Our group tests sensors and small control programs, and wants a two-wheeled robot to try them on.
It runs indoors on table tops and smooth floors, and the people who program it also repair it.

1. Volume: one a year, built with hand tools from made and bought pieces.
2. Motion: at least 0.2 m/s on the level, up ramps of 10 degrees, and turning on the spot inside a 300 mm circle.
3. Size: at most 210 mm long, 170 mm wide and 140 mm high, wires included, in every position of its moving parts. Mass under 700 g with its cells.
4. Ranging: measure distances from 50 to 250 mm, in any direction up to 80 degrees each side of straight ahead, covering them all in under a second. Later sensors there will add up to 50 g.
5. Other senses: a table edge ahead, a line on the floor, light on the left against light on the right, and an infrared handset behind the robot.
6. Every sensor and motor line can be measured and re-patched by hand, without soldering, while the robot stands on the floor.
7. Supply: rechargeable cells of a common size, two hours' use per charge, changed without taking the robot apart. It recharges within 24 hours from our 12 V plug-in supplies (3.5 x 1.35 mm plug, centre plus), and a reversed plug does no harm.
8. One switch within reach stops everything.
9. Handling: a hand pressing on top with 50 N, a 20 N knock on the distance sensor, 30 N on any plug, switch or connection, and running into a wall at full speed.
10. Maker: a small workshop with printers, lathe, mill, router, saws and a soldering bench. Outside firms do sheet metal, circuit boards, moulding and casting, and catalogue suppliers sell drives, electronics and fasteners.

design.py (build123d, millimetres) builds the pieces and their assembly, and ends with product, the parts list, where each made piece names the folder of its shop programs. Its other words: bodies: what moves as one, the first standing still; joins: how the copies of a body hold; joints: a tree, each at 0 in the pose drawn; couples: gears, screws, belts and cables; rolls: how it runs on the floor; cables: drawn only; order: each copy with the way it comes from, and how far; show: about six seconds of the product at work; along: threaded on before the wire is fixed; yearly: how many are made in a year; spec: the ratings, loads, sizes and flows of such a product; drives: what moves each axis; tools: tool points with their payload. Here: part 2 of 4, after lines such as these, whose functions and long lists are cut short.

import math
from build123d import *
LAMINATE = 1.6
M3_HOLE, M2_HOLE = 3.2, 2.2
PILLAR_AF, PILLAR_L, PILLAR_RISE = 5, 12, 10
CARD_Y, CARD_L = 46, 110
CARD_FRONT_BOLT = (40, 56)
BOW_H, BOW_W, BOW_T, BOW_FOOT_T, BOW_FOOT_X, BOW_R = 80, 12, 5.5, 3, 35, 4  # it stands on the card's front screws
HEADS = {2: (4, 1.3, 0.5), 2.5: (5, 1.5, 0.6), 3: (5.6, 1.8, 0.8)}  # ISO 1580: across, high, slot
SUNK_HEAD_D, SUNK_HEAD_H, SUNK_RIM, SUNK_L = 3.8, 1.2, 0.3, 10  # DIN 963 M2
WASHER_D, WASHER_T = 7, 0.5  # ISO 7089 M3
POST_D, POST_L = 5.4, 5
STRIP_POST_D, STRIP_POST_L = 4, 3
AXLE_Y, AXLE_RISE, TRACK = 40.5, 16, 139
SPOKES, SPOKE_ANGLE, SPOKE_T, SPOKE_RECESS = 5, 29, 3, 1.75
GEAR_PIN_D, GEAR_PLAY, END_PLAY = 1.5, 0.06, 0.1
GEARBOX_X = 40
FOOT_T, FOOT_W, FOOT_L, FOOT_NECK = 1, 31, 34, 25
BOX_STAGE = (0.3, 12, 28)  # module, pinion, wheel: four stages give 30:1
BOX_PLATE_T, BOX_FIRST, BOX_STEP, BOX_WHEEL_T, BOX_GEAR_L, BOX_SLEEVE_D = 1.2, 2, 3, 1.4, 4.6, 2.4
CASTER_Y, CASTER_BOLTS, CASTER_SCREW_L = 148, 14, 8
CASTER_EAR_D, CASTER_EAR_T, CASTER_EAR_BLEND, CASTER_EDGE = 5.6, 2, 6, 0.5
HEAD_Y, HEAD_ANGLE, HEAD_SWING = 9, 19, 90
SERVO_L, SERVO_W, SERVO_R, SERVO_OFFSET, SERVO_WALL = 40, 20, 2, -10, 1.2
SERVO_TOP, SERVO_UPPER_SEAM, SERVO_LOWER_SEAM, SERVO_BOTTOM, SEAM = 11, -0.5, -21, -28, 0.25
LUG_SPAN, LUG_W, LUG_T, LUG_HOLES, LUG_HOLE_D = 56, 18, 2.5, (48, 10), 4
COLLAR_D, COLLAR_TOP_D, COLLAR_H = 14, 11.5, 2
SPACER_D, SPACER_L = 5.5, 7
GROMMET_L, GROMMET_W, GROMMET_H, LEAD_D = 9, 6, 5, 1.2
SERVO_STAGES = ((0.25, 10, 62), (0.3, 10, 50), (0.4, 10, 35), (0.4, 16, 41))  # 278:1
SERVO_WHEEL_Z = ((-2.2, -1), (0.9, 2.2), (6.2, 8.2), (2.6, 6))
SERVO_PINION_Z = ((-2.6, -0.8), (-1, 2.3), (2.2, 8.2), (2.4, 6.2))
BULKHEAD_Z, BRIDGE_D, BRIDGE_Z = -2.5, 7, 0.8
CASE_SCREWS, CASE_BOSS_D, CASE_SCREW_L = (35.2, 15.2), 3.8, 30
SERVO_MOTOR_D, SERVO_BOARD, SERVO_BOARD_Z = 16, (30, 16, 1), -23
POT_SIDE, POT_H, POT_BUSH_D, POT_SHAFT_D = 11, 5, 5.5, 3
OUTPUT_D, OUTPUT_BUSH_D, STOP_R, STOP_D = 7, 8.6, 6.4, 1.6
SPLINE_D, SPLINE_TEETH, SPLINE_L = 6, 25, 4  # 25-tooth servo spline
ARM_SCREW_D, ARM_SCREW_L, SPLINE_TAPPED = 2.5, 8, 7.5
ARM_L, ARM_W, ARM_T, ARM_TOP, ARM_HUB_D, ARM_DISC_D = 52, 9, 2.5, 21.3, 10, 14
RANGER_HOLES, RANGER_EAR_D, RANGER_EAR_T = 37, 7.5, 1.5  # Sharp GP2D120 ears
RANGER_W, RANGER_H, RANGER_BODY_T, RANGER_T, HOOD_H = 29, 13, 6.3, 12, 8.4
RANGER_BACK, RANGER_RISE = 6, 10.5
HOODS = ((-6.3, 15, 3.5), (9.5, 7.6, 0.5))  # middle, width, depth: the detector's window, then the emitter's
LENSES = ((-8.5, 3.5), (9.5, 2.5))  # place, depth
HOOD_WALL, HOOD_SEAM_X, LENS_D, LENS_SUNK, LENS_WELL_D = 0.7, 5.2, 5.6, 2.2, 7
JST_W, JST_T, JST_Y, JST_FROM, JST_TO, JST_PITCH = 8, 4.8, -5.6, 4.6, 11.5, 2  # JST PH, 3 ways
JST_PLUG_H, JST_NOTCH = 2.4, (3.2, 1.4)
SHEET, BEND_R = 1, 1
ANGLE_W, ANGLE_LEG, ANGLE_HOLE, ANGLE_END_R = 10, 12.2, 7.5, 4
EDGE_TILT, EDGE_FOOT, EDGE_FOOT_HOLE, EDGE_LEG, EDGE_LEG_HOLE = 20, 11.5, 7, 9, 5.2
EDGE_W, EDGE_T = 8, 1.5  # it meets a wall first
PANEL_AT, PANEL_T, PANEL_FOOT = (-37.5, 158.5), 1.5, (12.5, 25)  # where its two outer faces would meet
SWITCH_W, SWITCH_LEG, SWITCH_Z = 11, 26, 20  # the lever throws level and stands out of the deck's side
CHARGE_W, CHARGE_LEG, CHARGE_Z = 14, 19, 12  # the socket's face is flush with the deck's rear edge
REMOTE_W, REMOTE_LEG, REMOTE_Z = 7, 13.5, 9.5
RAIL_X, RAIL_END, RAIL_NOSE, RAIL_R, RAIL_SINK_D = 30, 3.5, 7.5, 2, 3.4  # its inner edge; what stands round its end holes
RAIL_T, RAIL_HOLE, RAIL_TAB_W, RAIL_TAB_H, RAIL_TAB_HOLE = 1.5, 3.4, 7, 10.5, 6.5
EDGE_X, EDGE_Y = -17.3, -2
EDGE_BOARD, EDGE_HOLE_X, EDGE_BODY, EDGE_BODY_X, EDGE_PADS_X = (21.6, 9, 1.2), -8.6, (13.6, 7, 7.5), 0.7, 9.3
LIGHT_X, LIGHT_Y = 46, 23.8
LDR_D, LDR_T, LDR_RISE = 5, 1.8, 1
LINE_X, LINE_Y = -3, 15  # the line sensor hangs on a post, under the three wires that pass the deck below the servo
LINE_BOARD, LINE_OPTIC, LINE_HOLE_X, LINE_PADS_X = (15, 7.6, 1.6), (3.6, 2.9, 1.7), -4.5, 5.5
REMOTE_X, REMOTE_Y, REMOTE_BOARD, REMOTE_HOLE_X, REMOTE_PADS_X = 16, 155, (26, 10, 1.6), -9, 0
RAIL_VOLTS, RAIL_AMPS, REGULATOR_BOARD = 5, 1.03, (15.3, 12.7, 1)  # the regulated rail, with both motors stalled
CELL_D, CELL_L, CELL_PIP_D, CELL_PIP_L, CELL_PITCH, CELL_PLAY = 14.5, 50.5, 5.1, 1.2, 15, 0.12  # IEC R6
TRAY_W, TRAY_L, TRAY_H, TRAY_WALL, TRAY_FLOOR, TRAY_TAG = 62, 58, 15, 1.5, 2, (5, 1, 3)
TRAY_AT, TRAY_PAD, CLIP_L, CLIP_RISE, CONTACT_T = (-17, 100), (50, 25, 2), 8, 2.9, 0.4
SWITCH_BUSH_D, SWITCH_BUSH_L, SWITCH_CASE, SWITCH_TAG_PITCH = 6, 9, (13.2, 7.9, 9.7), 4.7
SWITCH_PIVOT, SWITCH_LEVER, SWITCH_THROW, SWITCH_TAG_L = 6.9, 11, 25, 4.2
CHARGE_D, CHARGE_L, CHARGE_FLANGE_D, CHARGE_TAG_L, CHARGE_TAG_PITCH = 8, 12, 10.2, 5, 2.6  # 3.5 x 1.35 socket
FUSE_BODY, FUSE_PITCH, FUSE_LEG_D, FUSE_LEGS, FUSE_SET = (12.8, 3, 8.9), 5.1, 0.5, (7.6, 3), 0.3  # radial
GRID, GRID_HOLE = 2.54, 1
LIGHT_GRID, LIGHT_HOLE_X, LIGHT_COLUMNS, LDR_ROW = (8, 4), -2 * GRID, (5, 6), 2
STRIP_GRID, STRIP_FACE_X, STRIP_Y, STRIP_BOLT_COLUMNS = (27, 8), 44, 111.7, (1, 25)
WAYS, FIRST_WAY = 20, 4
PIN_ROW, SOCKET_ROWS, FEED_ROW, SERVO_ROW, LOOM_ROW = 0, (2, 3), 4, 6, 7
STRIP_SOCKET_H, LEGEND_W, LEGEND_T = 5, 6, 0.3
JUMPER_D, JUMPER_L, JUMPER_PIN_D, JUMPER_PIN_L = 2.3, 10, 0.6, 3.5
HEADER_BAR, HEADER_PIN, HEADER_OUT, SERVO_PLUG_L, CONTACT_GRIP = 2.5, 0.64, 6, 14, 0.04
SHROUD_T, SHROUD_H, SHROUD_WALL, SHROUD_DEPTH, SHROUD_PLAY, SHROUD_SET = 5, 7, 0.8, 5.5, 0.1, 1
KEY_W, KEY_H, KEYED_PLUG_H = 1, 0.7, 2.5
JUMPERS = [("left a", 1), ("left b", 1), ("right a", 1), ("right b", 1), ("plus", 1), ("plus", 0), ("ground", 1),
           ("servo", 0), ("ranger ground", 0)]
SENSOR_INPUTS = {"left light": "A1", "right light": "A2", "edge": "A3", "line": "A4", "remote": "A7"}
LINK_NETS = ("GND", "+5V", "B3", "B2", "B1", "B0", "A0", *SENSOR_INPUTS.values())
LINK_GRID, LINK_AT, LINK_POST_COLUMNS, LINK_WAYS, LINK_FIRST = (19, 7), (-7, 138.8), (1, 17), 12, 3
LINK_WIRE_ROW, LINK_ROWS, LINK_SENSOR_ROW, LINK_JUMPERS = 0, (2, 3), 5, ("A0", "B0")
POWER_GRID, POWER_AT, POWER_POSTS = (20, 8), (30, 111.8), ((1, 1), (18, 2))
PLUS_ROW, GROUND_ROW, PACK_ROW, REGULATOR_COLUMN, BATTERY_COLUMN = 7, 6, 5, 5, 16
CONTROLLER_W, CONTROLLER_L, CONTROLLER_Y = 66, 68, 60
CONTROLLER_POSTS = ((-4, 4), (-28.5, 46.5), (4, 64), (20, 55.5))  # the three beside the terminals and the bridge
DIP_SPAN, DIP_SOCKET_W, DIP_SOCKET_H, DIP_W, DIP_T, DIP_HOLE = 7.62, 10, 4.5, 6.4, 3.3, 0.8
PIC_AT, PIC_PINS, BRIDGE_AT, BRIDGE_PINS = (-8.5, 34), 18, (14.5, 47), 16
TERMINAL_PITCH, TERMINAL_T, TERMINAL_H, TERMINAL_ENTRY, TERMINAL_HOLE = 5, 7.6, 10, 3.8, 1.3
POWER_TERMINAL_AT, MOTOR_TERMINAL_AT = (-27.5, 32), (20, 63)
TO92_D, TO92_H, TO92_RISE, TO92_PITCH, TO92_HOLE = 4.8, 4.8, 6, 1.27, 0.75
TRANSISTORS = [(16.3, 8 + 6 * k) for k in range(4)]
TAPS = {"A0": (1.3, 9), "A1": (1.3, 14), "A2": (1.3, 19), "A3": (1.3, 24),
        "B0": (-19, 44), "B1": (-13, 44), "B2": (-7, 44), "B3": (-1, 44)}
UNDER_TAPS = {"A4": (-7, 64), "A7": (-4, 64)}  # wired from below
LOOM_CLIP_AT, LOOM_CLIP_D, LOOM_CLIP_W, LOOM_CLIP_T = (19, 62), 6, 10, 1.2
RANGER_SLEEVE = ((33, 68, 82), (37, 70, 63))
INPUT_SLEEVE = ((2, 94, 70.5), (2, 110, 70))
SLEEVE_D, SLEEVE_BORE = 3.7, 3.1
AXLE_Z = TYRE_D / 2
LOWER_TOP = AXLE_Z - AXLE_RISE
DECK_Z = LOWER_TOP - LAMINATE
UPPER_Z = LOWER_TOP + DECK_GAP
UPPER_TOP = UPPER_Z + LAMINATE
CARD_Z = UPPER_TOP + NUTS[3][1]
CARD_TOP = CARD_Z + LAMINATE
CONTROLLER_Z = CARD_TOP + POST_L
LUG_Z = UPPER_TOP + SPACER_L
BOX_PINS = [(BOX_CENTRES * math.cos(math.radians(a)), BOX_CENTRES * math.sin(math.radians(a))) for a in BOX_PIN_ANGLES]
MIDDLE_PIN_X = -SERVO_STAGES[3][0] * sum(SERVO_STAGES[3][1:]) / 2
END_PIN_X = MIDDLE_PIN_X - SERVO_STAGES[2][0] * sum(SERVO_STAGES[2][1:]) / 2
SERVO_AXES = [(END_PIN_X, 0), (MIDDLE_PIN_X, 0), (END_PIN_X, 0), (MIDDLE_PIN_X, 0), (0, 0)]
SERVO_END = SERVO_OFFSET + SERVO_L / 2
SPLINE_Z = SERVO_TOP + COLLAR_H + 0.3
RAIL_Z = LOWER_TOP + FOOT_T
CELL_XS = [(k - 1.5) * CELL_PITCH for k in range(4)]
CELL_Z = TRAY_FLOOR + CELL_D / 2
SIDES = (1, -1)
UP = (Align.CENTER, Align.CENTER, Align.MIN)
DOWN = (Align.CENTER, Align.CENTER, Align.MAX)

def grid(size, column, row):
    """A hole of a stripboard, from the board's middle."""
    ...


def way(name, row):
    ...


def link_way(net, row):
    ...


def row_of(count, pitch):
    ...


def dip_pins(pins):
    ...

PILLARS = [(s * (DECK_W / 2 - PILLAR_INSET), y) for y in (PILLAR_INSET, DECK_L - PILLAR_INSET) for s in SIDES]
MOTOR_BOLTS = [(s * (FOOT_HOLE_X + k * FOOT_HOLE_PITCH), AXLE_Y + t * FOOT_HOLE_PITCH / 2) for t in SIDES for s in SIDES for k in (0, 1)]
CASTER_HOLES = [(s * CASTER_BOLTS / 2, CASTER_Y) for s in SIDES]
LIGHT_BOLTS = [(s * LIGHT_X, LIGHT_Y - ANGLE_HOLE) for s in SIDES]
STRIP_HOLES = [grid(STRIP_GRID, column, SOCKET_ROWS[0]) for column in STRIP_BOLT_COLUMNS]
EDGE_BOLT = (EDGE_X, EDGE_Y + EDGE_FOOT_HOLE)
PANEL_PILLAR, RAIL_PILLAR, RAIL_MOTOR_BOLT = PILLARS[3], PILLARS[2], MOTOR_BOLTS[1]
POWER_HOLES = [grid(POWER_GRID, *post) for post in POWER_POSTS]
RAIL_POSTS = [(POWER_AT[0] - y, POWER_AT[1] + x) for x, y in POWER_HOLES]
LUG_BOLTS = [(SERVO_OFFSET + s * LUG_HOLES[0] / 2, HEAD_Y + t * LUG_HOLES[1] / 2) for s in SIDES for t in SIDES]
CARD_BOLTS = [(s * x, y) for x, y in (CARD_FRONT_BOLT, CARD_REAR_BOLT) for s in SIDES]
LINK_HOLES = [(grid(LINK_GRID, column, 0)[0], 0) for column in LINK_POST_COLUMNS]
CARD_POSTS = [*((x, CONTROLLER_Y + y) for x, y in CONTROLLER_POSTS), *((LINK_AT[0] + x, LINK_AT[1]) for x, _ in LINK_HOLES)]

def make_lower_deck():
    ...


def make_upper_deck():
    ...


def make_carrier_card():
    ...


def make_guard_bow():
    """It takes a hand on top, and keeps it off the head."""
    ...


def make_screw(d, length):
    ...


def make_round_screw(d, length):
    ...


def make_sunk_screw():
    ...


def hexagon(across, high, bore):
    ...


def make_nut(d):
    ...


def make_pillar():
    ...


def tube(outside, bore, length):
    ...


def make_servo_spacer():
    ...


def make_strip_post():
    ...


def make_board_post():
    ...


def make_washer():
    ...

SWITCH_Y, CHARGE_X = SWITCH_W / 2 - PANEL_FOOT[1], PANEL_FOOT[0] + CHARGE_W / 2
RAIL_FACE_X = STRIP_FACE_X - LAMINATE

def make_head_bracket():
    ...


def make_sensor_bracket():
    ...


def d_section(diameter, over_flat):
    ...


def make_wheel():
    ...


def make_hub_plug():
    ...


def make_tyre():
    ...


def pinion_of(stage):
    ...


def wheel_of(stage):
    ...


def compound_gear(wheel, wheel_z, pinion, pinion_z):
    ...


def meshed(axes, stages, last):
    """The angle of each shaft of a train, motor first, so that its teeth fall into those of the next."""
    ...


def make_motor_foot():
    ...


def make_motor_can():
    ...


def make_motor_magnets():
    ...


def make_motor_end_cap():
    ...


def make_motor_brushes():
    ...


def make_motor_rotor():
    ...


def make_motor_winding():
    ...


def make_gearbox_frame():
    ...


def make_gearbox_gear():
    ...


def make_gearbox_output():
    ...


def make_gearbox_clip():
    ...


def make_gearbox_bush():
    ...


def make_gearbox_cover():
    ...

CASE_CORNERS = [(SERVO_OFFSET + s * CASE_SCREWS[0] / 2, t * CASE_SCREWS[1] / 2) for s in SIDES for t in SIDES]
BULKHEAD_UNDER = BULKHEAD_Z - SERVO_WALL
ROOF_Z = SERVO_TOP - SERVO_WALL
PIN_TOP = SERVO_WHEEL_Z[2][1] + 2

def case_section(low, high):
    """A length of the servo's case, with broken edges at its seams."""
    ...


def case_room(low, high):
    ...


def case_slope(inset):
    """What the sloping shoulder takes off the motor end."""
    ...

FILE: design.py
def make_servo_top_case():
    with BuildPart() as case:
        add(case_section(SERVO_UPPER_SEAM, SERVO_TOP))
        add(case_slope(0), mode=Mode.SUBTRACT)
        with BuildSketch():  # lugs, with slotted holes
            with Locations((SERVO_OFFSET, 0)):
                RectangleRounded(LUG_SPAN, LUG_W, 1.5)
                with GridLocations(*LUG_HOLES, 2, 2):
                    Circle(LUG_HOLE_D / 2, mode=Mode.SUBTRACT)
                with GridLocations(LUG_SPAN, LUG_HOLES[1], 2, 2):
                    Rectangle(LUG_SPAN - LUG_HOLES[0], LUG_HOLE_D / 2, mode=Mode.SUBTRACT)
        extrude(amount=LUG_T)
        with BuildSketch(Plane.XZ):  # a rib on each lug
            with Locations((SERVO_OFFSET, LUG_T)):
                Trapezoid(LUG_SPAN - 1, 2, 15, align=(Align.CENTER, Align.MIN))
        extrude(amount=0.7, both=True)
        with Locations((0, 0, SERVO_TOP)):
            Cone(COLLAR_D / 2, COLLAR_TOP_D / 2, COLLAR_H, align=UP)
        with BuildSketch(Plane.XY.offset(SERVO_TOP)):  # raised pad over the middle gear pin
            with Locations((MIDDLE_PIN_X, 0)):
                Circle(2)
                Rectangle(-MIDDLE_PIN_X / 2, 4, align=(Align.MIN, Align.CENTER))
        extrude(amount=0.8)
        add(case_room(SERVO_UPPER_SEAM, ROOF_Z).cut(case_slope(1.5)), mode=Mode.SUBTRACT)
        with Locations((MIDDLE_PIN_X, 0, ROOF_Z), (END_PIN_X, 0, ROOF_Z)):
            Cylinder(2, ROOF_Z - SERVO_WHEEL_Z[2][1] - END_PLAY, align=DOWN)
        with Locations((MIDDLE_PIN_X, 0, PIN_TOP), (END_PIN_X, 0, PIN_TOP)):
            Cylinder(GEAR_PIN_D / 2, 3, align=DOWN, mode=Mode.SUBTRACT)
        stop = HEAD_SWING + 2 * math.degrees(math.asin(STOP_D / 2 / STOP_R)) + 1
        for s in SIDES:  # ends of the output's track
            with PolarLocations(STOP_R, 1, start_angle=s * stop):
                with Locations((0, 0, ROOF_Z)):
                    Cylinder(STOP_D / 2, ROOF_Z - SERVO_WHEEL_Z[3][1] - 0.4, align=DOWN)
        Hole(OUTPUT_BUSH_D / 2)
        with Locations(*[(x, y, SERVO_BOTTOM + HEADS[2][1] + CASE_SCREW_L + 1) for x, y in CASE_CORNERS]):
            Cylinder(1, CASE_SCREW_L, align=DOWN, mode=Mode.SUBTRACT)
    return case.part


def make_servo_middle_case():
    with BuildPart() as case:
        add(case_section(SERVO_LOWER_SEAM, SERVO_UPPER_SEAM))
        add(case_room(SERVO_LOWER_SEAM, BULKHEAD_UNDER), mode=Mode.SUBTRACT)
        add(case_room(BULKHEAD_Z, SERVO_UPPER_SEAM), mode=Mode.SUBTRACT)
        with Locations((END_PIN_X, 0, BULKHEAD_Z)):  # bridge over the motor's pinion, open toward the first gear
            Cylinder(BRIDGE_D / 2, BRIDGE_Z - BULKHEAD_Z, align=UP)
            Cylinder(2, 2 * (SERVO_PINION_Z[0][1] + 0.2 - BULKHEAD_Z), mode=Mode.SUBTRACT)
        with Locations((MIDDLE_PIN_X, 0, BULKHEAD_Z)):
            Cylinder(SERVO_STAGES[0][0] * SERVO_STAGES[0][2] / 2 + 0.5, SERVO_PINION_Z[0][1] + 0.2 - BULKHEAD_Z, align=UP, mode=Mode.SUBTRACT)
            Cylinder(2, SERVO_WHEEL_Z[0][0] - END_PLAY - BULKHEAD_Z, align=UP)
            Hole(GEAR_PIN_D / 2)
        with Locations((END_PIN_X, 0)):
            Hole(GEAR_PIN_D / 2)
        Hole(POT_BUSH_D / 2)
        with Locations(*CASE_CORNERS):
            Hole(M2_HOLE / 2)
        with Locations((SERVO_END, 0, SERVO_LOWER_SEAM)):
            Box(3 * SERVO_WALL, GROMMET_W, GROMMET_H, mode=Mode.SUBTRACT)
    return case.part


def make_servo_bottom_case():
    with BuildPart() as case:
        add(case_section(SERVO_BOTTOM, SERVO_LOWER_SEAM))
        add(case_room(SERVO_BOTTOM + SERVO_WALL, SERVO_LOWER_SEAM), mode=Mode.SUBTRACT)
        with Locations(*[(x, y, SERVO_BOTTOM) for x, y in CASE_CORNERS]):
            Hole(M2_HOLE / 2)
            Cylinder(HEADS[2][0] / 2 + 0.1, HEADS[2][1], align=UP, mode=Mode.SUBTRACT)
        with Locations((SERVO_END, 0, SERVO_LOWER_SEAM)):
            Box(3 * SERVO_WALL, GROMMET_W, GROMMET_H, mode=Mode.SUBTRACT)
    return case.part


def make_servo_grommet():
    with BuildPart() as grommet:
        with BuildSketch(Plane.YZ.offset(SERVO_END - SERVO_WALL)):
            with Locations((0, SERVO_LOWER_SEAM)):
                RectangleRounded(GROMMET_W, GROMMET_H, 0.8)
                SlotOverall(3 * LEAD_D + 0.6, LEAD_D + 0.4, mode=Mode.SUBTRACT)
        extrude(amount=GROMMET_L + SERVO_WALL)
    return grommet.part


def make_servo_motor():
    with BuildPart() as motor:
        with Locations((0, 0, BULKHEAD_UNDER)):
            Cylinder(SERVO_MOTOR_D / 2, BULKHEAD_UNDER - SERVO_BOARD_Z - SERVO_BOARD[2], align=DOWN)
            fillet(motor.edges().group_by(Axis.Z)[-1], 0.8)
            Hole((GEAR_PIN_D + GEAR_PLAY) / 2, 15)
    return motor.part


def make_servo_pinion():
    low, high = SERVO_PINION_Z[0]
    with BuildPart() as pinion:
        with BuildSketch(Plane.XY.offset(low)):
            add(pinion_of(SERVO_STAGES[0]))
        extrude(amount=high - low)
        with Locations((0, 0, low)):
            Cylinder(GEAR_PIN_D / 2, 16, align=DOWN)
    return pinion.part


def make_servo_gear(k):
    return compound_gear(wheel_of(SERVO_STAGES[k]), SERVO_WHEEL_Z[k], pinion_of(SERVO_STAGES[k + 1]), SERVO_PINION_Z[k + 1])


def make_servo_pins():
    with BuildPart() as pins:
        for x, low in ((MIDDLE_PIN_X, BULKHEAD_UNDER), (END_PIN_X, SERVO_PINION_Z[0][1] + 0.3)):
            with Locations((x, 0, low)):
                Cylinder(GEAR_PIN_D / 2, PIN_TOP - low, align=UP)
    return pins.part


def spline(grow):
    with BuildSketch() as section:
        Circle(SPLINE_D / 2 + grow)
        with PolarLocations(SPLINE_D / 2 + grow, SPLINE_TEETH):
            Rectangle(0.4, 0.4, rotation=45, mode=Mode.SUBTRACT)
    return section.sketch


def make_servo_output():
    low, high = SERVO_WHEEL_Z[3]
    with BuildPart() as output:
        with BuildSketch(Plane.XY.offset(low)):
            add(wheel_of(SERVO_STAGES[3]))
        extrude(amount=high - low)
        with Locations((0, 0, low)):
            Cylinder(OUTPUT_D / 2, SPLINE_Z - low, align=UP)
            Cylinder(POT_SHAFT_D / 2, low - BULKHEAD_UNDER + POT_H / 2, align=DOWN)  # keyed-in shaft of the potentiometer
        with Locations((STOP_R, 0, high)):
            Cylinder(STOP_D / 2, 2, align=UP)  # stop nub
        with BuildSketch(Plane.XY.offset(SPLINE_Z)):
            add(spline(0))
        extrude(amount=SPLINE_L)
        with Locations((0, 0, SPLINE_Z + SPLINE_L)):
            Hole(ARM_SCREW_D / 2, SPLINE_TAPPED)
    return output.part


def make_servo_bush():
    with BuildPart() as bush:
        with BuildSketch(Plane.XY.offset(ROOF_Z)):
            Circle(OUTPUT_BUSH_D / 2)
            Circle((OUTPUT_D + GEAR_PLAY) / 2, mode=Mode.SUBTRACT)
        extrude(amount=SERVO_WALL + COLLAR_H)
    return bush.part


def make_servo_potentiometer():
    with BuildPart() as pot:
        with Locations((0, 0, BULKHEAD_UNDER)):
            Box(POT_SIDE, POT_SIDE, POT_H, align=DOWN)
            Cylinder(POT_BUSH_D / 2, SERVO_WHEEL_Z[3][0] - END_PLAY - BULKHEAD_UNDER, align=UP)
        with Locations((0, 0, SERVO_WHEEL_Z[3][0])):
            Hole((POT_SHAFT_D + GEAR_PLAY) / 2, SERVO_WHEEL_Z[3][0] - BULKHEAD_UNDER + POT_H / 2 + END_PLAY)
        with Locations(*[(-3, y, BULKHEAD_UNDER - POT_H) for y in row_of(3, GRID)]):  # legs down to the board
            Cylinder(0.3, BULKHEAD_UNDER - POT_H - SERVO_BOARD_Z - SERVO_BOARD[2], align=DOWN)
    return pot.part


def make_servo_board():
    with BuildPart() as board:
        with Locations((SERVO_OFFSET, 0, SERVO_BOARD_Z)):
            Box(*SERVO_BOARD, align=UP)
            with Locations((2, 0, SERVO_BOARD[2])):
                Box(4, 9, 1.5, align=UP)  # amplifier
            with Locations((-4, 3, 0), (-4, -3, 0), (6, 3, 0), (6, -3, 0)):
                Box(3, 1.6, 1.1, align=DOWN)  # bridge transistors
    return board.part


def make_servo_arm():
    with BuildPart() as arm:
        with BuildSketch() as outline:
            Polygon((0, ARM_DISC_D / 2), (-ARM_L / 2, ARM_W / 2), (-ARM_L / 2, -ARM_W / 2), (0, -ARM_DISC_D / 2),
                    (ARM_L / 2, -ARM_W / 2), (ARM_L / 2, ARM_W / 2), align=None)
            fillet(outline.vertices().group_by(Axis.X)[0] + outline.vertices().group_by(Axis.X)[-1], 2.5)
            with Locations(*[(s * RANGER_HOLES / 2, 0) for s in SIDES]):
                Circle(M3_HOLE / 2, mode=Mode.SUBTRACT)
            with Locations(*[(s * (ARM_DISC_D / 2 + 3.5), 0) for s in SIDES]):
                SlotOverall(3.5, 1.6, mode=Mode.SUBTRACT)
        extrude(amount=-ARM_T)
        Cylinder(ARM_DISC_D / 2 - 0.5, 0.4, align=UP)
        Cylinder(ARM_HUB_D / 2, ARM_TOP - SPLINE_Z, align=DOWN)
        with BuildSketch(Plane.XY.offset(SPLINE_Z - ARM_TOP)):
            add(spline(0.02))
        extrude(amount=SPLINE_L, mode=Mode.SUBTRACT)
        with Locations((0, 0, 0.4)):
            CounterBoreHole(1.35, 4, ARM_T + 0.4)
    return arm.part


# ================================================================ Sensors, bought units

def make_ranger_case():
    """Origin midway between the ears on their back; it looks toward -y."""
    with BuildPart() as case:
        with BuildSketch(Plane.XZ):
            SlotCenterToCenter(RANGER_HOLES, RANGER_EAR_D)
            with GridLocations(RANGER_HOLES, 0, 2, 1):
                Circle(M3_HOLE / 2, mode=Mode.SUBTRACT)
        extrude(amount=RANGER_EAR_T)
        for high, deep in ((RANGER_H, RANGER_BODY_T), (HOOD_H, RANGER_T)):
            with BuildSketch(Plane.XZ):
                Rectangle(RANGER_W, high)
            extrude(amount=deep)
        for middle, wide, deep in HOODS:
            with Locations(Plane.XZ.offset(RANGER_T)), Locations((middle, 0)):
                Box(wide, HOOD_H - 2 * HOOD_WALL, deep, align=DOWN, mode=Mode.SUBTRACT)
        with Locations(Plane.XZ.offset(RANGER_T - HOODS[1][2])), Locations((LENSES[1][0], 0)):  # well round the emitter
            Cone(LENS_D / 2, LENS_WELL_D / 2 - 0.1, LENSES[1][1] - HOODS[1][2], align=DOWN, mode=Mode.SUBTRACT)
        with BuildSketch(Plane.YZ.offset(HOOD_SEAM_X)):  # seam between the two hoods
            with Locations((-RANGER_BODY_T, 0)):
                Rectangle(RANGER_T - RANGER_BODY_T, HOOD_H, align=(Align.MAX, Align.CENTER))
                Rectangle(RANGER_T - RANGER_BODY_T - SEAM, HOOD_H - 2 * SEAM, align=(Align.MAX, Align.CENTER), mode=Mode.SUBTRACT)
        extrude(amount=SEAM, both=True, mode=Mode.SUBTRACT)
        with Locations((0, JST_Y, JST_FROM)):
            Box(JST_W, JST_T, RANGER_H, align=UP, mode=Mode.SUBTRACT)
    return case.part


def make_ranger_lenses():
    with BuildPart() as lens:
        with Locations((0, LENS_SUNK, 0)):
            Sphere(math.hypot(LENS_D / 2, LENS_SUNK))
        split(bisect_by=Plane.XZ, keep=Keep.TOP)
    with BuildPart() as lenses:
        with Locations(*[(x, deep - RANGER_T, 0) for x, deep in LENSES]):
            add(lens.part)
    return lenses.part


def make_ranger_tab():
    with BuildPart() as tab:
        with Locations((0, JST_Y + JST_T / 2, RANGER_H / 2)):
            Box(JST_W + 2.4, 1.2, JST_TO - RANGER_H / 2, align=(Align.CENTER, Align.MIN, Align.MIN))
    return tab.part


def make_ranger_socket():
    with BuildPart() as socket:
        with Locations((0, JST_Y, JST_FROM)):
            Box(JST_W, JST_T, JST_TO - JST_FROM, align=UP)
            Box(JST_NOTCH[0], JST_T, JST_NOTCH[1], align=UP, mode=Mode.SUBTRACT)  # notch between its feet
        with Locations((0, JST_Y, JST_TO)):
            Box(JST_W - 1.2, JST_T - 1.2, 5, align=DOWN, mode=Mode.SUBTRACT)
            with Locations((0, -JST_T / 2, 0)):
                Box(2, 2, 4, align=DOWN, mode=Mode.SUBTRACT)  # keyway
    return socket.part


def make_ranger_plug():
    with BuildPart() as plug:
        Box(JST_W - 1.2 + CONTACT_GRIP, JST_T - 1.2 + CONTACT_GRIP, 5, align=DOWN)
        with Locations((0, 0.3 - JST_T / 2, 0)):
            Box(1.8, 0.6, 3.8, align=DOWN)  # key
        with BuildSketch(Plane.XZ):
            Polygon((0.6 - JST_W / 2, 0), (JST_W / 2 - 0.6, 0), (JST_W / 2, JST_PLUG_H), (-JST_W / 2, JST_PLUG_H), align=None)
        extrude(amount=JST_T / 2 - 0.4, both=True)
        with Locations(*[(x, 0, JST_PLUG_H) for x in row_of(3, JST_PITCH)]):
            Hole(0.8, 3)
    return plug.part


def module_board(size, hole_x, hole_d, pads_x):
    with BuildPart() as board:
        with BuildSketch():
            RectangleRounded(*size[:2], 0.5)
            with Locations((hole_x, 0)):
                Circle(hole_d / 2, mode=Mode.SUBTRACT)
            with Locations(*[(pads_x, y) for y in row_of(3, GRID)]):
                Circle(GRID_HOLE / 2, mode=Mode.SUBTRACT)
        extrude(amount=size[2])
    return board.part


def make_edge_board():
    return module_board(EDGE_BOARD, EDGE_HOLE_X, M2_HOLE, EDGE_PADS_X)


def make_edge_optics():
    with BuildPart() as optics:
        with Locations((EDGE_BODY_X, 0, EDGE_BOARD[2])):
            Box(EDGE_BODY[0], EDGE_BODY[1] - 1, 2.5, align=UP)
            with Locations((0, 0, 2.5)):
                Box(*EDGE_BODY[:2], EDGE_BODY[2] - 2.5, align=UP)
            with Locations((-3.2, 0, EDGE_BODY[2]), (3.2, 0, EDGE_BODY[2])):
                Cone(1.6, 2.4, 0.8, align=DOWN, mode=Mode.SUBTRACT)  # lens wells
    return optics.part


def make_edge_leads():
    with BuildPart() as leads:
        with Locations((EDGE_BODY_X, 0, EDGE_BOARD[2])):
            with GridLocations(GRID / 2, EDGE_BODY[1] - 0.7, 7, 2):
                Box(0.5, 0.3, 2.5, align=UP)
        with Locations(*[(EDGE_PADS_X, y, EDGE_BOARD[2]) for y in row_of(3, GRID)]):
            Cone(0.9, 0.3, 1.4, align=UP)  # solder
    return leads.part


def make_line_board():
    return module_board(LINE_BOARD, LINE_HOLE_X, M2_HOLE, LINE_PADS_X)


def make_line_optics():
    with BuildPart() as optics:
        with Locations((1, 0, 0)):
            Box(*LINE_OPTIC, align=DOWN)
            with Locations((-0.9, 0, -LINE_OPTIC[2]), (0.9, 0, -LINE_OPTIC[2])):
                Box(1.2, 2, 0.3, align=UP, mode=Mode.SUBTRACT)  # emitter and detector windows
    return optics.part


def make_remote_board():
    return module_board(REMOTE_BOARD, REMOTE_HOLE_X, M3_HOLE, REMOTE_PADS_X)


def make_remote_receiver():
    with BuildPart() as receiver:
        with Locations((REMOTE_X + REMOTE_HOLE_X, 0, REMOTE_BOARD[2])):
            Box(6, 7, 3.6, align=UP)
            with Locations((0, 0, 3.6)):
                Sphere(2.4)
    return receiver.part


def make_photoresistor():
    with BuildPart() as cell:
        with BuildSketch(Plane.XY.offset(LDR_RISE)):
            Circle(LDR_D / 2)
            Rectangle(LDR_D, LDR_D - 0.7, mode=Mode.INTERSECT)
        extrude(amount=LDR_T)
        with Locations(*[(x, 0, LDR_RISE) for x in row_of(2, GRID)]):
            Cylinder(GRID_HOLE / 2 - 0.15, LDR_RISE + LAMINATE + 0.8, align=DOWN)
    return cell.part


# ================================================================ Supply, bought units

def make_cell():
    with BuildPart() as cell:
        Cylinder(CELL_D / 2, CELL_L - CELL_PIP_L, align=UP)
        chamfer(cell.edges().filter_by(GeomType.CIRCLE), 0.4)
        Cylinder(CELL_PIP_D / 2, CELL_L, align=UP)
    return cell.part


def make_battery_tray():
    inside = TRAY_L - 2 * TRAY_WALL
    with BuildPart() as tray:
        with BuildSketch():
            RectangleRounded(TRAY_W, TRAY_L, 1)
        extrude(amount=TRAY_H)
        with Locations((0, 0, TRAY_FLOOR)):
            Box(TRAY_W - 2, inside, TRAY_H, align=UP, mode=Mode.SUBTRACT)
        with BuildSketch(Plane.XZ):  # clips that reach past the middle of the cells
            with Locations((0, TRAY_FLOOR)):
                Rectangle(TRAY_W - 2, CELL_D / 2 + CLIP_RISE, align=(Align.CENTER, Align.MIN))
            with Locations(*[(x, CELL_Z + CELL_PLAY) for x in CELL_XS]):
                Circle(CELL_D / 2 + CELL_PLAY - 0.01, mode=Mode.SUBTRACT)
        extrude(amount=CLIP_L / 2, both=True)
    return tray.part


def make_box_pad():
    with BuildPart() as pad:
        with BuildSketch():
            RectangleRounded(*TRAY_PAD[:2], 2)
        extrude(amount=-TRAY_PAD[2])
    return pad.part


CELL_SEAT = TRAY_L / 2 - TRAY_WALL - CONTACT_T


def make_battery_contacts():
    with BuildPart() as contacts:
        for k, x in enumerate(CELL_XS):  # a plate at each plus pole, a conical spring at each minus pole
            plus = 1 if k % 2 == 0 else -1
            with Locations(*[(x, s * (CELL_SEAT + CONTACT_T / 2), CELL_Z) for s in SIDES]):
                Box(8, CONTACT_T, 8)
            with Locations(Location((x, -plus * CELL_SEAT, CELL_Z), (-90 * plus, 0, 0))):
                Cone(3.8, 2.2, 2 * CELL_SEAT - CELL_L + 0.2, align=UP)
                Cone(3.2, 1.6, 2 * CELL_SEAT - CELL_L + 0.2, align=UP, mode=Mode.SUBTRACT)
        with Locations(*[(x, s * (CELL_SEAT + CONTACT_T / 2), CELL_Z) for x, s in ((-CELL_PITCH, -1), (0, 1), (CELL_PITCH, -1))]):
            Box(CELL_PITCH, CONTACT_T, 3)  # links that put the cells in series
        with Locations(*[(x, TRAY_L / 2, CELL_Z) for x in (CELL_XS[0], CELL_XS[-1])]):
            Box(*TRAY_TAG, align=(Align.CENTER, Align.MIN, Align.CENTER))  # solder tags
    return contacts.part


def make_fuse():
    """Origin on the long leg where it leaves the body; the legs point to -x."""
    with BuildPart() as fuse:
        with BuildSketch(Plane.XZ.offset(-FUSE_SET)):
            with Locations((FUSE_BODY[0] / 2, FUSE_PITCH / 2)):
                RectangleRounded(FUSE_BODY[0], FUSE_BODY[2], 1.5)
        extrude(amount=FUSE_BODY[1] / 2, both=True)
        for k, length in enumerate(FUSE_LEGS):
            with BuildSketch(Plane.YZ):
                with Locations((0, k * FUSE_PITCH)):
                    Circle(FUSE_LEG_D / 2)
            extrude(amount=-length)
    return fuse.part


def make_regulator_board():
    """Origin under its ground pin, on the top of the power strip."""
    length, width, thick = REGULATOR_BOARD
    with BuildPart() as board:
        with Locations(((GRID - length) / 2, 1.5 * GRID - width / 2, HEADER_BAR)):
            Box(length, width, thick, align=UP)
            with Locations((1.5, 2.5, thick)):
                Box(4, 4, 2, align=UP)  # coil
            with Locations((1.5, -2.5, thick)):
                Box(2.5, 3, 1, align=UP)  # converter
            with Locations((-4.5, 0, thick)):
                Box(3, 3.6, 1.6, align=UP)  # trimmer of the cut-off
        with GridLocations(0, GRID, 1, 3):
            Hole(GRID_HOLE / 2)
    return board.part


def make_regulator_pins():
    with BuildPart() as pins:
        Box(GRID, 3 * GRID, HEADER_BAR, align=UP)
        with Locations((0, 0, -TAIL)), GridLocations(0, GRID, 1, 3):
            Box(HEADER_PIN, HEADER_PIN, TAIL + HEADER_BAR + REGULATOR_BOARD[2] + 0.6, align=UP)
    return pins.part


def make_switch_bush():
    with BuildPart() as bush:
        Box(*SWITCH_CASE[:2], 0.6, align=DOWN)
        Cylinder(SWITCH_BUSH_D / 2, SWITCH_BUSH_L, align=UP)
        chamfer(bush.edges().group_by(Axis.Z)[-1], 0.4)
        with Locations((0, 0, SWITCH_BUSH_L)):
            Hole(2.2, 4.5)
        with Locations(*[(x, 0, -SWITCH_CASE[2]) for x in row_of(3, SWITCH_TAG_PITCH)]):
            Box(0.8, 2, SWITCH_TAG_L, align=DOWN)
    return bush.part


def make_switch_case():
    with BuildPart() as case:
        with Locations((0, 0, -0.6)):
            Box(SWITCH_CASE[0] - 0.4, SWITCH_CASE[1] - 0.4, SWITCH_CASE[2] - 0.6, align=DOWN)
        chamfer(case.edges().group_by(Axis.Z)[0], 0.5)
    return case.part


def make_switch_lever():
    with BuildPart() as lever:
        Sphere(2.15)
        Cone(1, 1.5, SWITCH_LEVER, align=UP)
        with Locations((0, 0, SWITCH_LEVER)):
            Sphere(1.5)
    return lever.part


def make_switch_nut():
    return hexagon(8, 2, SWITCH_BUSH_D)


def make_charge_socket():
    with BuildPart() as socket:
        Cylinder(CHARGE_D / 2, CHARGE_L, align=DOWN)
        Cylinder(CHARGE_FLANGE_D / 2, 1.5, align=UP)
        chamfer(socket.edges().group_by(Axis.Z)[-1], 0.5)
        with BuildSketch(Plane.XY.offset(1.5)):
            Circle(1.95)
            Circle(0.65, mode=Mode.SUBTRACT)
        extrude(amount=-9, mode=Mode.SUBTRACT)
        with Locations((0, 0, -CHARGE_L), (CHARGE_TAG_PITCH, 0, -CHARGE_L)):
            Box(0.4, 1.6, CHARGE_TAG_L, align=DOWN)
    return socket.part


def make_charge_nut():
    return hexagon(10, 2, CHARGE_D)


# ================================================================ Boards

def strip_holes(size, mounts):
    """The holes of a stripboard that its mounting holes leave whole."""
    spots = [grid(size, column, row) for column in range(size[0]) for row in range(size[1])]
    return [spot for spot in spots if all(math.dist(spot, mount) > 2.7 for mount in mounts)]


def stripboard(size, mounts, mount_d):
    with BuildPart() as board:
        with BuildSketch():
            Rectangle(size[0] * GRID, size[1] * GRID)
            with Locations(*strip_holes(size, mounts)):
                Circle(GRID_HOLE / 2, mode=Mode.SUBTRACT)
            for mount in mounts:
                with Locations(mount):
                    Circle(mount_d / 2, mode=Mode.SUBTRACT)
        extrude(amount=LAMINATE)
    return board.part


def make_left_light_board():
    return stripboard(LIGHT_GRID, [(LIGHT_HOLE_X, 0)], M3_HOLE)


def make_right_light_board():
    with BuildPart() as board:
        add(make_left_light_board())
        mirror(about=Plane.YZ, mode=Mode.REPLACE)
    return board.part


def make_interface_strip():
    return stripboard(STRIP_GRID, STRIP_HOLES, M3_HOLE)


def make_power_strip():
    return stripboard(POWER_GRID, POWER_HOLES, M2_HOLE)


def make_connector_board():
    return stripboard(LINK_GRID, LINK_HOLES, M2_HOLE)


def make_controller():
    with BuildPart() as board:
        with BuildSketch():
            Rectangle(CONTROLLER_W, CONTROLLER_L, align=(Align.CENTER, Align.MIN))
            with Locations(*CONTROLLER_POSTS):
                Circle(M2_HOLE / 2, mode=Mode.SUBTRACT)
            with Locations(*TAPS.values(), *UNDER_TAPS.values()):
                Circle(GRID_HOLE / 2, mode=Mode.SUBTRACT)
            for at, pins in ((PIC_AT, PIC_PINS), (BRIDGE_AT, BRIDGE_PINS)):
                with Locations(at), Locations(*dip_pins(pins)):
                    Circle(DIP_HOLE / 2, mode=Mode.SUBTRACT)
            with Locations(MOTOR_TERMINAL_AT, Location(POWER_TERMINAL_AT, 90)), GridLocations(TERMINAL_PITCH, 0, 4, 1):
                Circle(TERMINAL_HOLE / 2, mode=Mode.SUBTRACT)
            with Locations(*TRANSISTORS), GridLocations(0, TO92_PITCH, 1, 3):
                Circle(TO92_HOLE / 2, mode=Mode.SUBTRACT)
        extrude(amount=LAMINATE)
    return board.part


# ================================================================ Parts on the boards, bought; z = 0 is the board's top

TAIL = LAMINATE + 1


def make_socket_strip(ways):
    with BuildPart() as strip:
        Box(ways * GRID, 2 * GRID, STRIP_SOCKET_H, align=UP)
        with GridLocations(GRID, GRID, ways, 2):
            Cylinder(0.35, TAIL, align=DOWN)
            with Locations((0, 0, STRIP_SOCKET_H)):
                Hole(JUMPER_PIN_D / 2, JUMPER_PIN_L + 0.3)
    return strip.part


def make_header_bar(ways):
    with BuildPart() as bar:
        Box(ways * GRID, GRID - 0.1, HEADER_BAR, align=UP)
        with GridLocations(GRID, 0, ways, 1):
            Box(HEADER_PIN - CONTACT_GRIP, HEADER_PIN - CONTACT_GRIP, HEADER_BAR, align=UP, mode=Mode.SUBTRACT)
    return bar.part


def make_header_pins(ways):
    with BuildPart() as pins:
        with Locations((0, 0, -TAIL)), GridLocations(GRID, 0, ways, 1):
            Box(HEADER_PIN, HEADER_PIN, TAIL + HEADER_BAR + HEADER_OUT, align=UP)
    return pins.part


def make_servo_header_bar():
    """Its wall stops the fin of a plug that is the wrong way round."""
    with BuildPart() as bar:
        add(make_header_bar(3))
        with Locations((0, -GRID / 2 + 0.05, 0)):
            Box(3 * GRID, SHROUD_WALL + SHROUD_PLAY, HEADER_BAR, align=(Align.CENTER, Align.MAX, Align.MIN))
            with Locations((0, -SHROUD_PLAY, 0)):
                Box(3 * GRID, SHROUD_WALL, HEADER_BAR + HEADER_OUT, align=(Align.CENTER, Align.MAX, Align.MIN))
    return bar.part


def make_servo_plug():
    with BuildPart() as plug:
        Box(3 * GRID, GRID, SERVO_PLUG_L, align=UP)
        with Locations((-GRID, GRID / 2, 0)):
            Box(KEY_W, KEY_H, SERVO_PLUG_L, align=(Align.CENTER, Align.MIN, Align.MIN))  # fin beside the signal wire
        with GridLocations(GRID, 0, 3, 1):
            Box(HEADER_PIN - CONTACT_GRIP, HEADER_PIN - CONTACT_GRIP, HEADER_OUT + 0.5, align=UP, mode=Mode.SUBTRACT)
            with Locations((0, 0, SERVO_PLUG_L)):
                Hole(0.8, 3)
    return plug.part


def shroud(ways):
    """Open toward +z, with its pins inside and a keyway in the +y wall."""
    with BuildPart() as part:
        Box(ways * GRID + 2 * SHROUD_WALL, SHROUD_T, SHROUD_H, align=UP)
        with Locations((0, 0, SHROUD_H)):
            Box(ways * GRID, SHROUD_T - 2 * SHROUD_WALL, SHROUD_DEPTH, align=DOWN, mode=Mode.SUBTRACT)
            Box(KEY_W + 2 * SHROUD_PLAY, SHROUD_T, SHROUD_DEPTH, align=(Align.CENTER, Align.MIN, Align.MAX), mode=Mode.SUBTRACT)
        with GridLocations(GRID, 0, ways, 1):
            Box(HEADER_PIN, HEADER_PIN, SHROUD_H - 1, align=UP)
    return part.part


def make_battery_socket():
    with BuildPart() as socket:
        add(shroud(2))
        with GridLocations(GRID, 0, 2, 1):
            Box(HEADER_PIN, HEADER_PIN, TAIL, align=DOWN)
    return socket.part


def make_sensor_socket():
    """It lies on its -y wall, and its pins bend down behind it."""
    with BuildPart() as socket:
        add(shroud(len(SENSOR_INPUTS)))
        with GridLocations(GRID, 0, len(SENSOR_INPUTS), 1):
            Box(HEADER_PIN, HEADER_PIN, SHROUD_SET + HEADER_PIN / 2, align=DOWN)
            with Locations((0, 0, -SHROUD_SET)):
                Box(HEADER_PIN, SHROUD_T / 2 + TAIL, HEADER_PIN, align=(Align.CENTER, Align.MAX, Align.CENTER))
    return socket.part

def make_keyed_plug(ways):
    """Origin in the mouth of its shroud."""
    thick = SHROUD_T - 2 * SHROUD_WALL - 2 * SHROUD_PLAY
    with BuildPart() as plug:
        Box(ways * GRID - 2 * SHROUD_PLAY, thick, SHROUD_DEPTH, align=DOWN)
        chamfer(plug.edges().group_by(Axis.Z)[0], 0.3)
        Box(KEY_W, thick / 2 + KEY_H, SHROUD_DEPTH, align=(Align.CENTER, Align.MIN, Align.MAX))  # key
        Box(ways * GRID + 2 * SHROUD_WALL, SHROUD_T, KEYED_PLUG_H, align=UP)  # grip
        with GridLocations(GRID, 0, ways, 1):
            with Locations((0, 0, -0.5)):
                Box(HEADER_PIN - CONTACT_GRIP, HEADER_PIN - CONTACT_GRIP, SHROUD_DEPTH, align=DOWN, mode=Mode.SUBTRACT)
            with Locations((0, 0, KEYED_PLUG_H)):
                Hole(0.8, 2)
    return plug.part


def make_jumper_plug():
    with BuildPart() as plug:
        Cylinder(JUMPER_D / 2, JUMPER_L, align=UP)
        chamfer(plug.edges().group_by(Axis.Z)[-1], 0.35)
        Cylinder(JUMPER_PIN_D / 2, JUMPER_PIN_L, align=DOWN)
    return plug.part


def make_legend():
    with BuildPart() as legend:
        Box(WAYS * GRID, LEGEND_W, LEGEND_T, align=UP)
    return legend.part


def make_chip(pins):
    length = pins // 2 * GRID
    with BuildPart() as chip:
        Box(length, DIP_SOCKET_W, DIP_SOCKET_H, align=UP)  # socket
        with Locations((0, 0, DIP_SOCKET_H)):
            Box(length - 0.6, DIP_W, DIP_T + 0.3, align=UP)
        chamfer(chip.edges().group_by(Axis.Z)[-1], 0.4)
        with Locations((-length / 2, 0, DIP_SOCKET_H + DIP_T + 0.3)):
            Hole(1.2, 0.8)  # notch at pin 1
    return chip.part


def make_chip_legs(pins):
    with BuildPart() as legs:
        with Locations(*dip_pins(pins)):
            Cylinder(0.3, TAIL, align=DOWN)
        with Locations(*[(x, math.copysign(DIP_W / 2 + 0.4, y), DIP_SOCKET_H) for x, y in dip_pins(pins)]):
            Box(1.4, 0.8, 2.2, align=UP)
    return legs.part


def make_terminal_body():
    """The wires enter from +y."""
    with BuildPart() as body:
        with BuildSketch(Plane.YZ):
            half = TERMINAL_T / 2
            Polygon((-half, 0), (half, 0), (half, 6.5), (half - 1.2, TERMINAL_H), (0.8 - half, TERMINAL_H), (-half, 6.5), align=None)
        extrude(amount=2 * TERMINAL_PITCH, both=True)
        with GridLocations(TERMINAL_PITCH, 0, 4, 1):
            with Locations((0, 0, TERMINAL_H)):
                Hole(1.9, 2.5)
            with Locations((0, half, TERMINAL_ENTRY)):
                Box(3, TERMINAL_T, 3, mode=Mode.SUBTRACT)
    return body.part


def make_terminal_screws():
    with BuildPart() as screws:
        with GridLocations(TERMINAL_PITCH, 0, 4, 1):
            Cylinder(0.5, TAIL, align=DOWN)
            with Locations((0, 0, TERMINAL_H - 2.5)):
                Cylinder(1.75, 2, align=UP)
            with Locations((0, 0, TERMINAL_H - 0.5)):
                Box(3.6, 0.6, 0.8, align=DOWN, mode=Mode.SUBTRACT)
    return screws.part


def make_transistor():
    with BuildPart() as body:
        with BuildSketch(Plane.XY.offset(TO92_RISE)):
            add(d_section(TO92_D, 3.8))
        extrude(amount=TO92_H)
    return body.part


def make_transistor_legs():
    with BuildPart() as legs:
        with Locations((0, 0, -TAIL)), GridLocations(0, TO92_PITCH, 1, 3):
            Cylinder(0.25, TAIL + TO92_RISE, align=UP)
    return legs.part


def make_sleeve(ends):
    return tube(SLEEVE_D, SLEEVE_BORE, math.dist(*ends))


# ================================================================ Places

def frame(origin, x, z):
    return Plane(origin=origin, x_dir=x, z_dir=z).location


def spot(place, *point):
    return tuple((place * Pos(*point)).position)


def heading(place, *way):
    return tuple(Vector(spot(place, *way)) - place.position)


FLIP = Rot(180, 0, 0)
MOTORS = [frame((s * GEARBOX_X, AXLE_Y, AXLE_Z), (0, s, 0), (s, 0, 0)) for s in SIDES]
WHEELS = [motor * Pos(0, 0, TRACK / 2 - GEARBOX_X) * Rot(0, 0, SPOKE_ANGLE) for motor in MOTORS]
BOX_ANGLES = meshed([(0, 0), *BOX_PINS, (0, 0)], [BOX_STAGE] * 4, SPOKE_ANGLE)
BOX_GEARS = [motor * Pos(*pin, BOX_FIRST + k * BOX_STEP) * Rot(0, 0, BOX_ANGLES[k + 1]) for motor in MOTORS for k, pin in enumerate(BOX_PINS)]
ROTORS = [motor * Rot(0, 0, BOX_ANGLES[0]) for motor in MOTORS]
SERVO = Pos(0, HEAD_Y, LUG_Z)
SERVO_SHAFTS = [SERVO * Pos(*at) * Rot(0, 0, angle) for at, angle in zip(SERVO_AXES, meshed(SERVO_AXES, SERVO_STAGES, HEAD_ANGLE))]
HEAD = SERVO * Pos(0, 0, ARM_TOP) * Rot(0, 0, HEAD_ANGLE)
HEAD_BRACKETS = [HEAD * Pos(s * RANGER_HOLES / 2, RANGER_BACK + SHEET) * Rot(0, 0, 180) for s in SIDES]
RANGER = HEAD * Pos(0, RANGER_BACK, RANGER_RISE)
RANGER_PLUG = RANGER * Pos(0, JST_Y, JST_TO)
LIGHT_BRACKETS = [Pos(s * LIGHT_X, LIGHT_Y, LOWER_TOP) * Rot(0, 0, 180) for s in SIDES]
INSIDE_FACE = frame((0, SHEET, ANGLE_HOLE), (-1, 0, 0), (0, 1, 0))
LIGHT_BOARDS = [bracket * INSIDE_FACE * Pos(-s * LIGHT_HOLE_X, 0) for s, bracket in zip(SIDES, LIGHT_BRACKETS)]
LDR_AT = grid(LIGHT_GRID, sum(LIGHT_COLUMNS) / 2, LDR_ROW)
REMOTE = frame((REMOTE_X + REMOTE_HOLE_X, REMOTE_Y - PANEL_T - REMOTE_BOARD[2], LOWER_TOP + REMOTE_Z), (-1, 0, 0), (0, 1, 0))
STRIP = frame((RAIL_FACE_X, STRIP_Y, RAIL_Z + RAIL_TAB_HOLE - STRIP_HOLES[0][1]), (0, 1, 0), (1, 0, 0))
WAYS_MIDDLE = FIRST_WAY + (WAYS - 1) / 2
STRIP_SOCKET = STRIP * Pos(*grid(STRIP_GRID, WAYS_MIDDLE, sum(SOCKET_ROWS) / 2), LAMINATE)
STRIP_PINS = STRIP * Pos(*grid(STRIP_GRID, WAYS_MIDDLE, PIN_ROW), LAMINATE)
SERVO_HEADER = STRIP * Pos(*way("servo plus", SERVO_ROW)) * Rot(0, 180, 0)
JUMPER_PLUGS = {(name, row): STRIP * Pos(*way(name, SOCKET_ROWS[row]), LAMINATE + STRIP_SOCKET_H) for name, row in JUMPERS}
EDGE_FOOT_AT = Pos(EDGE_X, EDGE_Y, LOWER_TOP)
EDGE = EDGE_FOOT_AT * Rot(90 + EDGE_TILT, 0, 0) * Pos(-EDGE_HOLE_X, EDGE_LEG_HOLE)
LINE = Pos(LINE_X - LINE_HOLE_X, LINE_Y, DECK_Z - POST_L - LINE_BOARD[2])
TRAY = Pos(*TRAY_AT, LOWER_TOP + TRAY_PAD[2]) * Rot(0, 0, -90)
CELLS = [TRAY * Pos(x, s * (CELL_SEAT - CELL_L), CELL_Z) * Rot(-90 * s, 0, 0) for x, s in zip(CELL_XS, SIDES * 2)]
FUSE = TRAY * Pos(CELL_XS[0] - TRAY_TAG[0] / 2 + FUSE_LEGS[0], TRAY_L / 2 + TRAY_TAG[1] + FUSE_LEG_D / 2, CELL_Z)
LOOM_CLIP = Pos(*LOOM_CLIP_AT, LOWER_TOP) * Rot(0, 0, 90)
POWER = Pos(*POWER_AT, RAIL_Z + RAIL_T + STRIP_POST_L) * Rot(0, 0, 90)
SUNK_SCREWS = [Pos(*at, RAIL_Z - SUNK_RIM - (SUNK_HEAD_D - RAIL_SINK_D) / 2) * FLIP for at in RAIL_POSTS]
REGULATOR = POWER * Pos(*grid(POWER_GRID, REGULATOR_COLUMN, GROUND_ROW), LAMINATE)
BATTERY_SOCKET = POWER * Pos(*grid(POWER_GRID, BATTERY_COLUMN, (GROUND_ROW + PACK_ROW) / 2), LAMINATE) * Rot(0, 0, -90)
BATTERY_PLUG = BATTERY_SOCKET * Pos(0, 0, SHROUD_H)
PANEL = Pos(*PANEL_AT, LOWER_TOP)
SWITCH = PANEL * frame((PANEL_T, SWITCH_Y, SWITCH_Z), (0, 1, 0), (-1, 0, 0))
CHARGE = PANEL * frame((CHARGE_X, 0, CHARGE_Z), (0, 0, 1), (0, 1, 0))
CONTROLLER = Pos(0, CONTROLLER_Y, CONTROLLER_Z)
ON_CONTROLLER = CONTROLLER * Pos(0, 0, LAMINATE)
TERMINALS = [ON_CONTROLLER * Pos(*MOTOR_TERMINAL_AT), ON_CONTROLLER * Pos(*POWER_TERMINAL_AT) * Rot(0, 0, 90)]
LINK = Pos(*LINK_AT, CONTROLLER_Z)
ON_LINK = LINK * Pos(0, 0, LAMINATE)
LINK_SOCKET = ON_LINK * Pos(*grid(LINK_GRID, LINK_FIRST + (LINK_WAYS - 1) / 2, sum(LINK_ROWS) / 2))
LINK_PLUGS = {net: ON_LINK * Pos(*link_way(net, LINK_ROWS[1]), STRIP_SOCKET_H) for net in LINK_JUMPERS}
SENSOR_PINS_AT = grid(LINK_GRID, LINK_FIRST + len(LINK_NETS) - (len(SENSOR_INPUTS) + 1) / 2, LINK_SENSOR_ROW)
SENSOR_SOCKET = ON_LINK * Pos(*SENSOR_PINS_AT) * frame((0, SHROUD_SET, SHROUD_T / 2), (-1, 0, 0), (0, 1, 0))
SENSOR_PLUG = SENSOR_SOCKET * Pos(0, 0, SHROUD_H)
WASHERS = [*(Pos(*at, LUG_Z + LUG_T) for at in LUG_BOLTS), *(Pos(*at, LOWER_TOP + SHEET) for at in LIGHT_BOLTS),
           *(Pos(*RAIL_PILLAR, LOWER_TOP + k * WASHER_T) for k in range(2))]  # the last two lift the rail level with the motor's foot
BOARD_POSTS = [*(Pos(*at, CARD_TOP) for at in CARD_POSTS), Pos(LINE_X, LINE_Y, DECK_Z - POST_L)]
SLEEVES = {ends: Plane(origin=ends[0], z_dir=Vector(ends[1]) - Vector(ends[0])).location for ends in (RANGER_SLEEVE, INPUT_SLEEVE)}

# ---- Screws, each with its nut
SCREW_PLACES, NUT_PLACES = {}, {2: [], 3: []}


def nut_at(d, place):
    NUT_PLACES[d].append(place)
    return f"Nut M{d}-{len(NUT_PLACES[d])}"


def bolt(d, length, head, grip, turn=0):
    """A screw whose head bears at the given place and a nut beyond the grip: their names, and the way the head points."""
    places = SCREW_PLACES.setdefault((d, length), [])
    places.append(head * Rot(0, 0, 50 * len(places)))
    return f"Screw M{d}x{length}-{len(places)}", nut_at(d, head * Pos(0, 0, -grip) * FLIP * Rot(0, 0, turn)), heading(head, 0, 0, 1)


def from_below(d, length, at, grip, turn=0):
    return bolt(d, length, Pos(*at, DECK_Z) * FLIP, LAMINATE + grip, turn)


motor_bolts = [from_below(3, 6, at, FOOT_T, 30) for at in MOTOR_BOLTS if at != RAIL_MOTOR_BOLT]
rail_bolt = from_below(3, 8, RAIL_MOTOR_BOLT, FOOT_T + RAIL_T)
light_feet = [from_below(3, 6, at, SHEET + WASHER_T) for at in LIGHT_BOLTS]
edge_foot = from_below(3, 6, EDGE_BOLT, EDGE_T)
light_bolts = [bolt(3, 6, bracket * INSIDE_FACE * Pos(0, 0, -SHEET) * FLIP, SHEET + LAMINATE) for bracket in LIGHT_BRACKETS]
remote_bolt = bolt(3, 6, REMOTE * Pos(REMOTE_HOLE_X, 0, REMOTE_BOARD[2] + PANEL_T), REMOTE_BOARD[2] + PANEL_T)
strip_bolts = [bolt(3, 6, STRIP * Pos(*at, LAMINATE), LAMINATE + RAIL_T) for at in STRIP_HOLES]
arm_bolts = [bolt(3, 6, HEAD * Pos(s * RANGER_HOLES / 2, 0, SHEET), SHEET + ARM_T) for s in SIDES]
ranger_bolts = [bolt(3, 6, RANGER * Pos(s * RANGER_HOLES / 2, -RANGER_EAR_T) * Rot(90, 0, 0), RANGER_EAR_T + SHEET) for s in SIDES]
lower_pillar_bolts = [from_below(3, 16, at, {RAIL_PILLAR: FOOT_T + RAIL_T, PANEL_PILLAR: PANEL_T}.get(at, 0)) for at in PILLARS]
upper_pillar_bolts = [bolt(3, 16, Pos(*at, UPPER_TOP), LAMINATE) for at in PILLARS]
lug_bolts = [bolt(3, 20, Pos(*at, LUG_Z + LUG_T + WASHER_T), WASHER_T + LUG_T + SPACER_L + LAMINATE, 30) for at in LUG_BOLTS]
card_bolts = [bolt(3, 12, Pos(*at, UPPER_Z) * FLIP, LAMINATE) for at in CARD_BOLTS]
card_nuts = [nut_at(3, Pos(*at, CARD_TOP + (BOW_FOOT_T if at[1] == CARD_FRONT_BOLT[1] else 0)) * Rot(0, 0, 10)) for at in CARD_BOLTS]
caster_bolts = [bolt(2, CASTER_SCREW_L, Pos(*at, DECK_Z - CASTER_EAR_T) * FLIP, CASTER_EAR_T + LAMINATE + PANEL_T) for at in CASTER_HOLES]
line_bolt = bolt(2, 10, LINE * Pos(LINE_HOLE_X, 0) * FLIP, LINE_BOARD[2] + POST_L + LAMINATE)
edge_bolt = bolt(2, 10, EDGE * Pos(EDGE_HOLE_X, 0, -EDGE_T) * FLIP, EDGE_T + EDGE_BOARD[2], 30)
card_post_bolts = [bolt(2, 12, Pos(*at, CARD_Z) * FLIP, POST_L + 2 * LAMINATE) for at in CARD_POSTS]
power_nuts = [nut_at(2, POWER * Pos(*at, LAMINATE)) for at in POWER_HOLES]

if __name__ == "__main__":
    wheel, tyre, hub_plug = make_wheel(), make_tyre(), make_hub_plug()
    foot, can, magnets, end_cap, brushes = make_motor_foot(), make_motor_can(), make_motor_magnets(), make_motor_end_cap(), make_motor_brushes()
    rotor, winding, box_frame, box_gear = make_motor_rotor(), make_motor_winding(), make_gearbox_frame(), make_gearbox_gear()
    box_output, box_clip, box_bush, box_cover = make_gearbox_output(), make_gearbox_clip(), make_gearbox_bush(), make_gearbox_cover()
    pillar, spacer, strip_post, post = make_pillar(), make_servo_spacer(), make_strip_post(), make_board_post()
    head_bracket, sensor_bracket, photoresistor = make_head_bracket(), make_sensor_bracket(), make_photoresistor()
    cell, jumper_plug = make_cell(), make_jumper_plug()
    terminal_body, terminal_screws = make_terminal_body(), make_terminal_screws()
    transistor, transistor_legs = make_transistor(), make_transistor_legs()
    case_screw, sunk_screw, washer = make_screw(2, CASE_SCREW_L), make_sunk_screw(), make_washer()
    screws = {size: make_screw(*size) for size in SCREW_PLACES} | {(2, CASTER_SCREW_L): make_round_screw(2, CASTER_SCREW_L)}
    nuts = {d: make_nut(d) for d in NUT_PLACES}
    assembly = Compound(children=[
        Pos(0, 0, DECK_Z) * make_lower_deck(),  # Lower deck-1
        Pos(0, 0, UPPER_Z) * make_upper_deck(),  # Upper deck-1
        Pos(0, CARD_Y, CARD_Z) * make_carrier_card(),  # Carrier card-1
        Pos(0, CARD_FRONT_BOLT[1], CARD_TOP) * make_guard_bow(),  # Guard bow-1
        *[Pos(*at, LOWER_TOP + PILLAR_RISE) * Rot(0, 0, 10) * pillar for at in PILLARS],  # Pillar
        *[place * foot for place in MOTORS],  # Motor foot
        *[place * can for place in MOTORS],  # Motor can
        *[place * magnets for place in MOTORS],  # Motor magnets
        *[place * end_cap for place in MOTORS],  # Motor end cap
        *[place * brushes for place in MOTORS],  # Motor brushes
        *[place * rotor for place in ROTORS],  # Motor rotor
        *[place * winding for place in ROTORS],  # Motor winding
        *[place * box_frame for place in MOTORS],  # Gearbox frame
        *[place * box_gear for place in BOX_GEARS[0::3]],  # Gearbox first gear
        *[place * box_gear for place in BOX_GEARS[1::3]],  # Gearbox second gear
        *[place * box_gear for place in BOX_GEARS[2::3]],  # Gearbox third gear
        *[place * Rot(0, 0, SPOKE_ANGLE) * box_output for place in MOTORS],  # Gearbox output
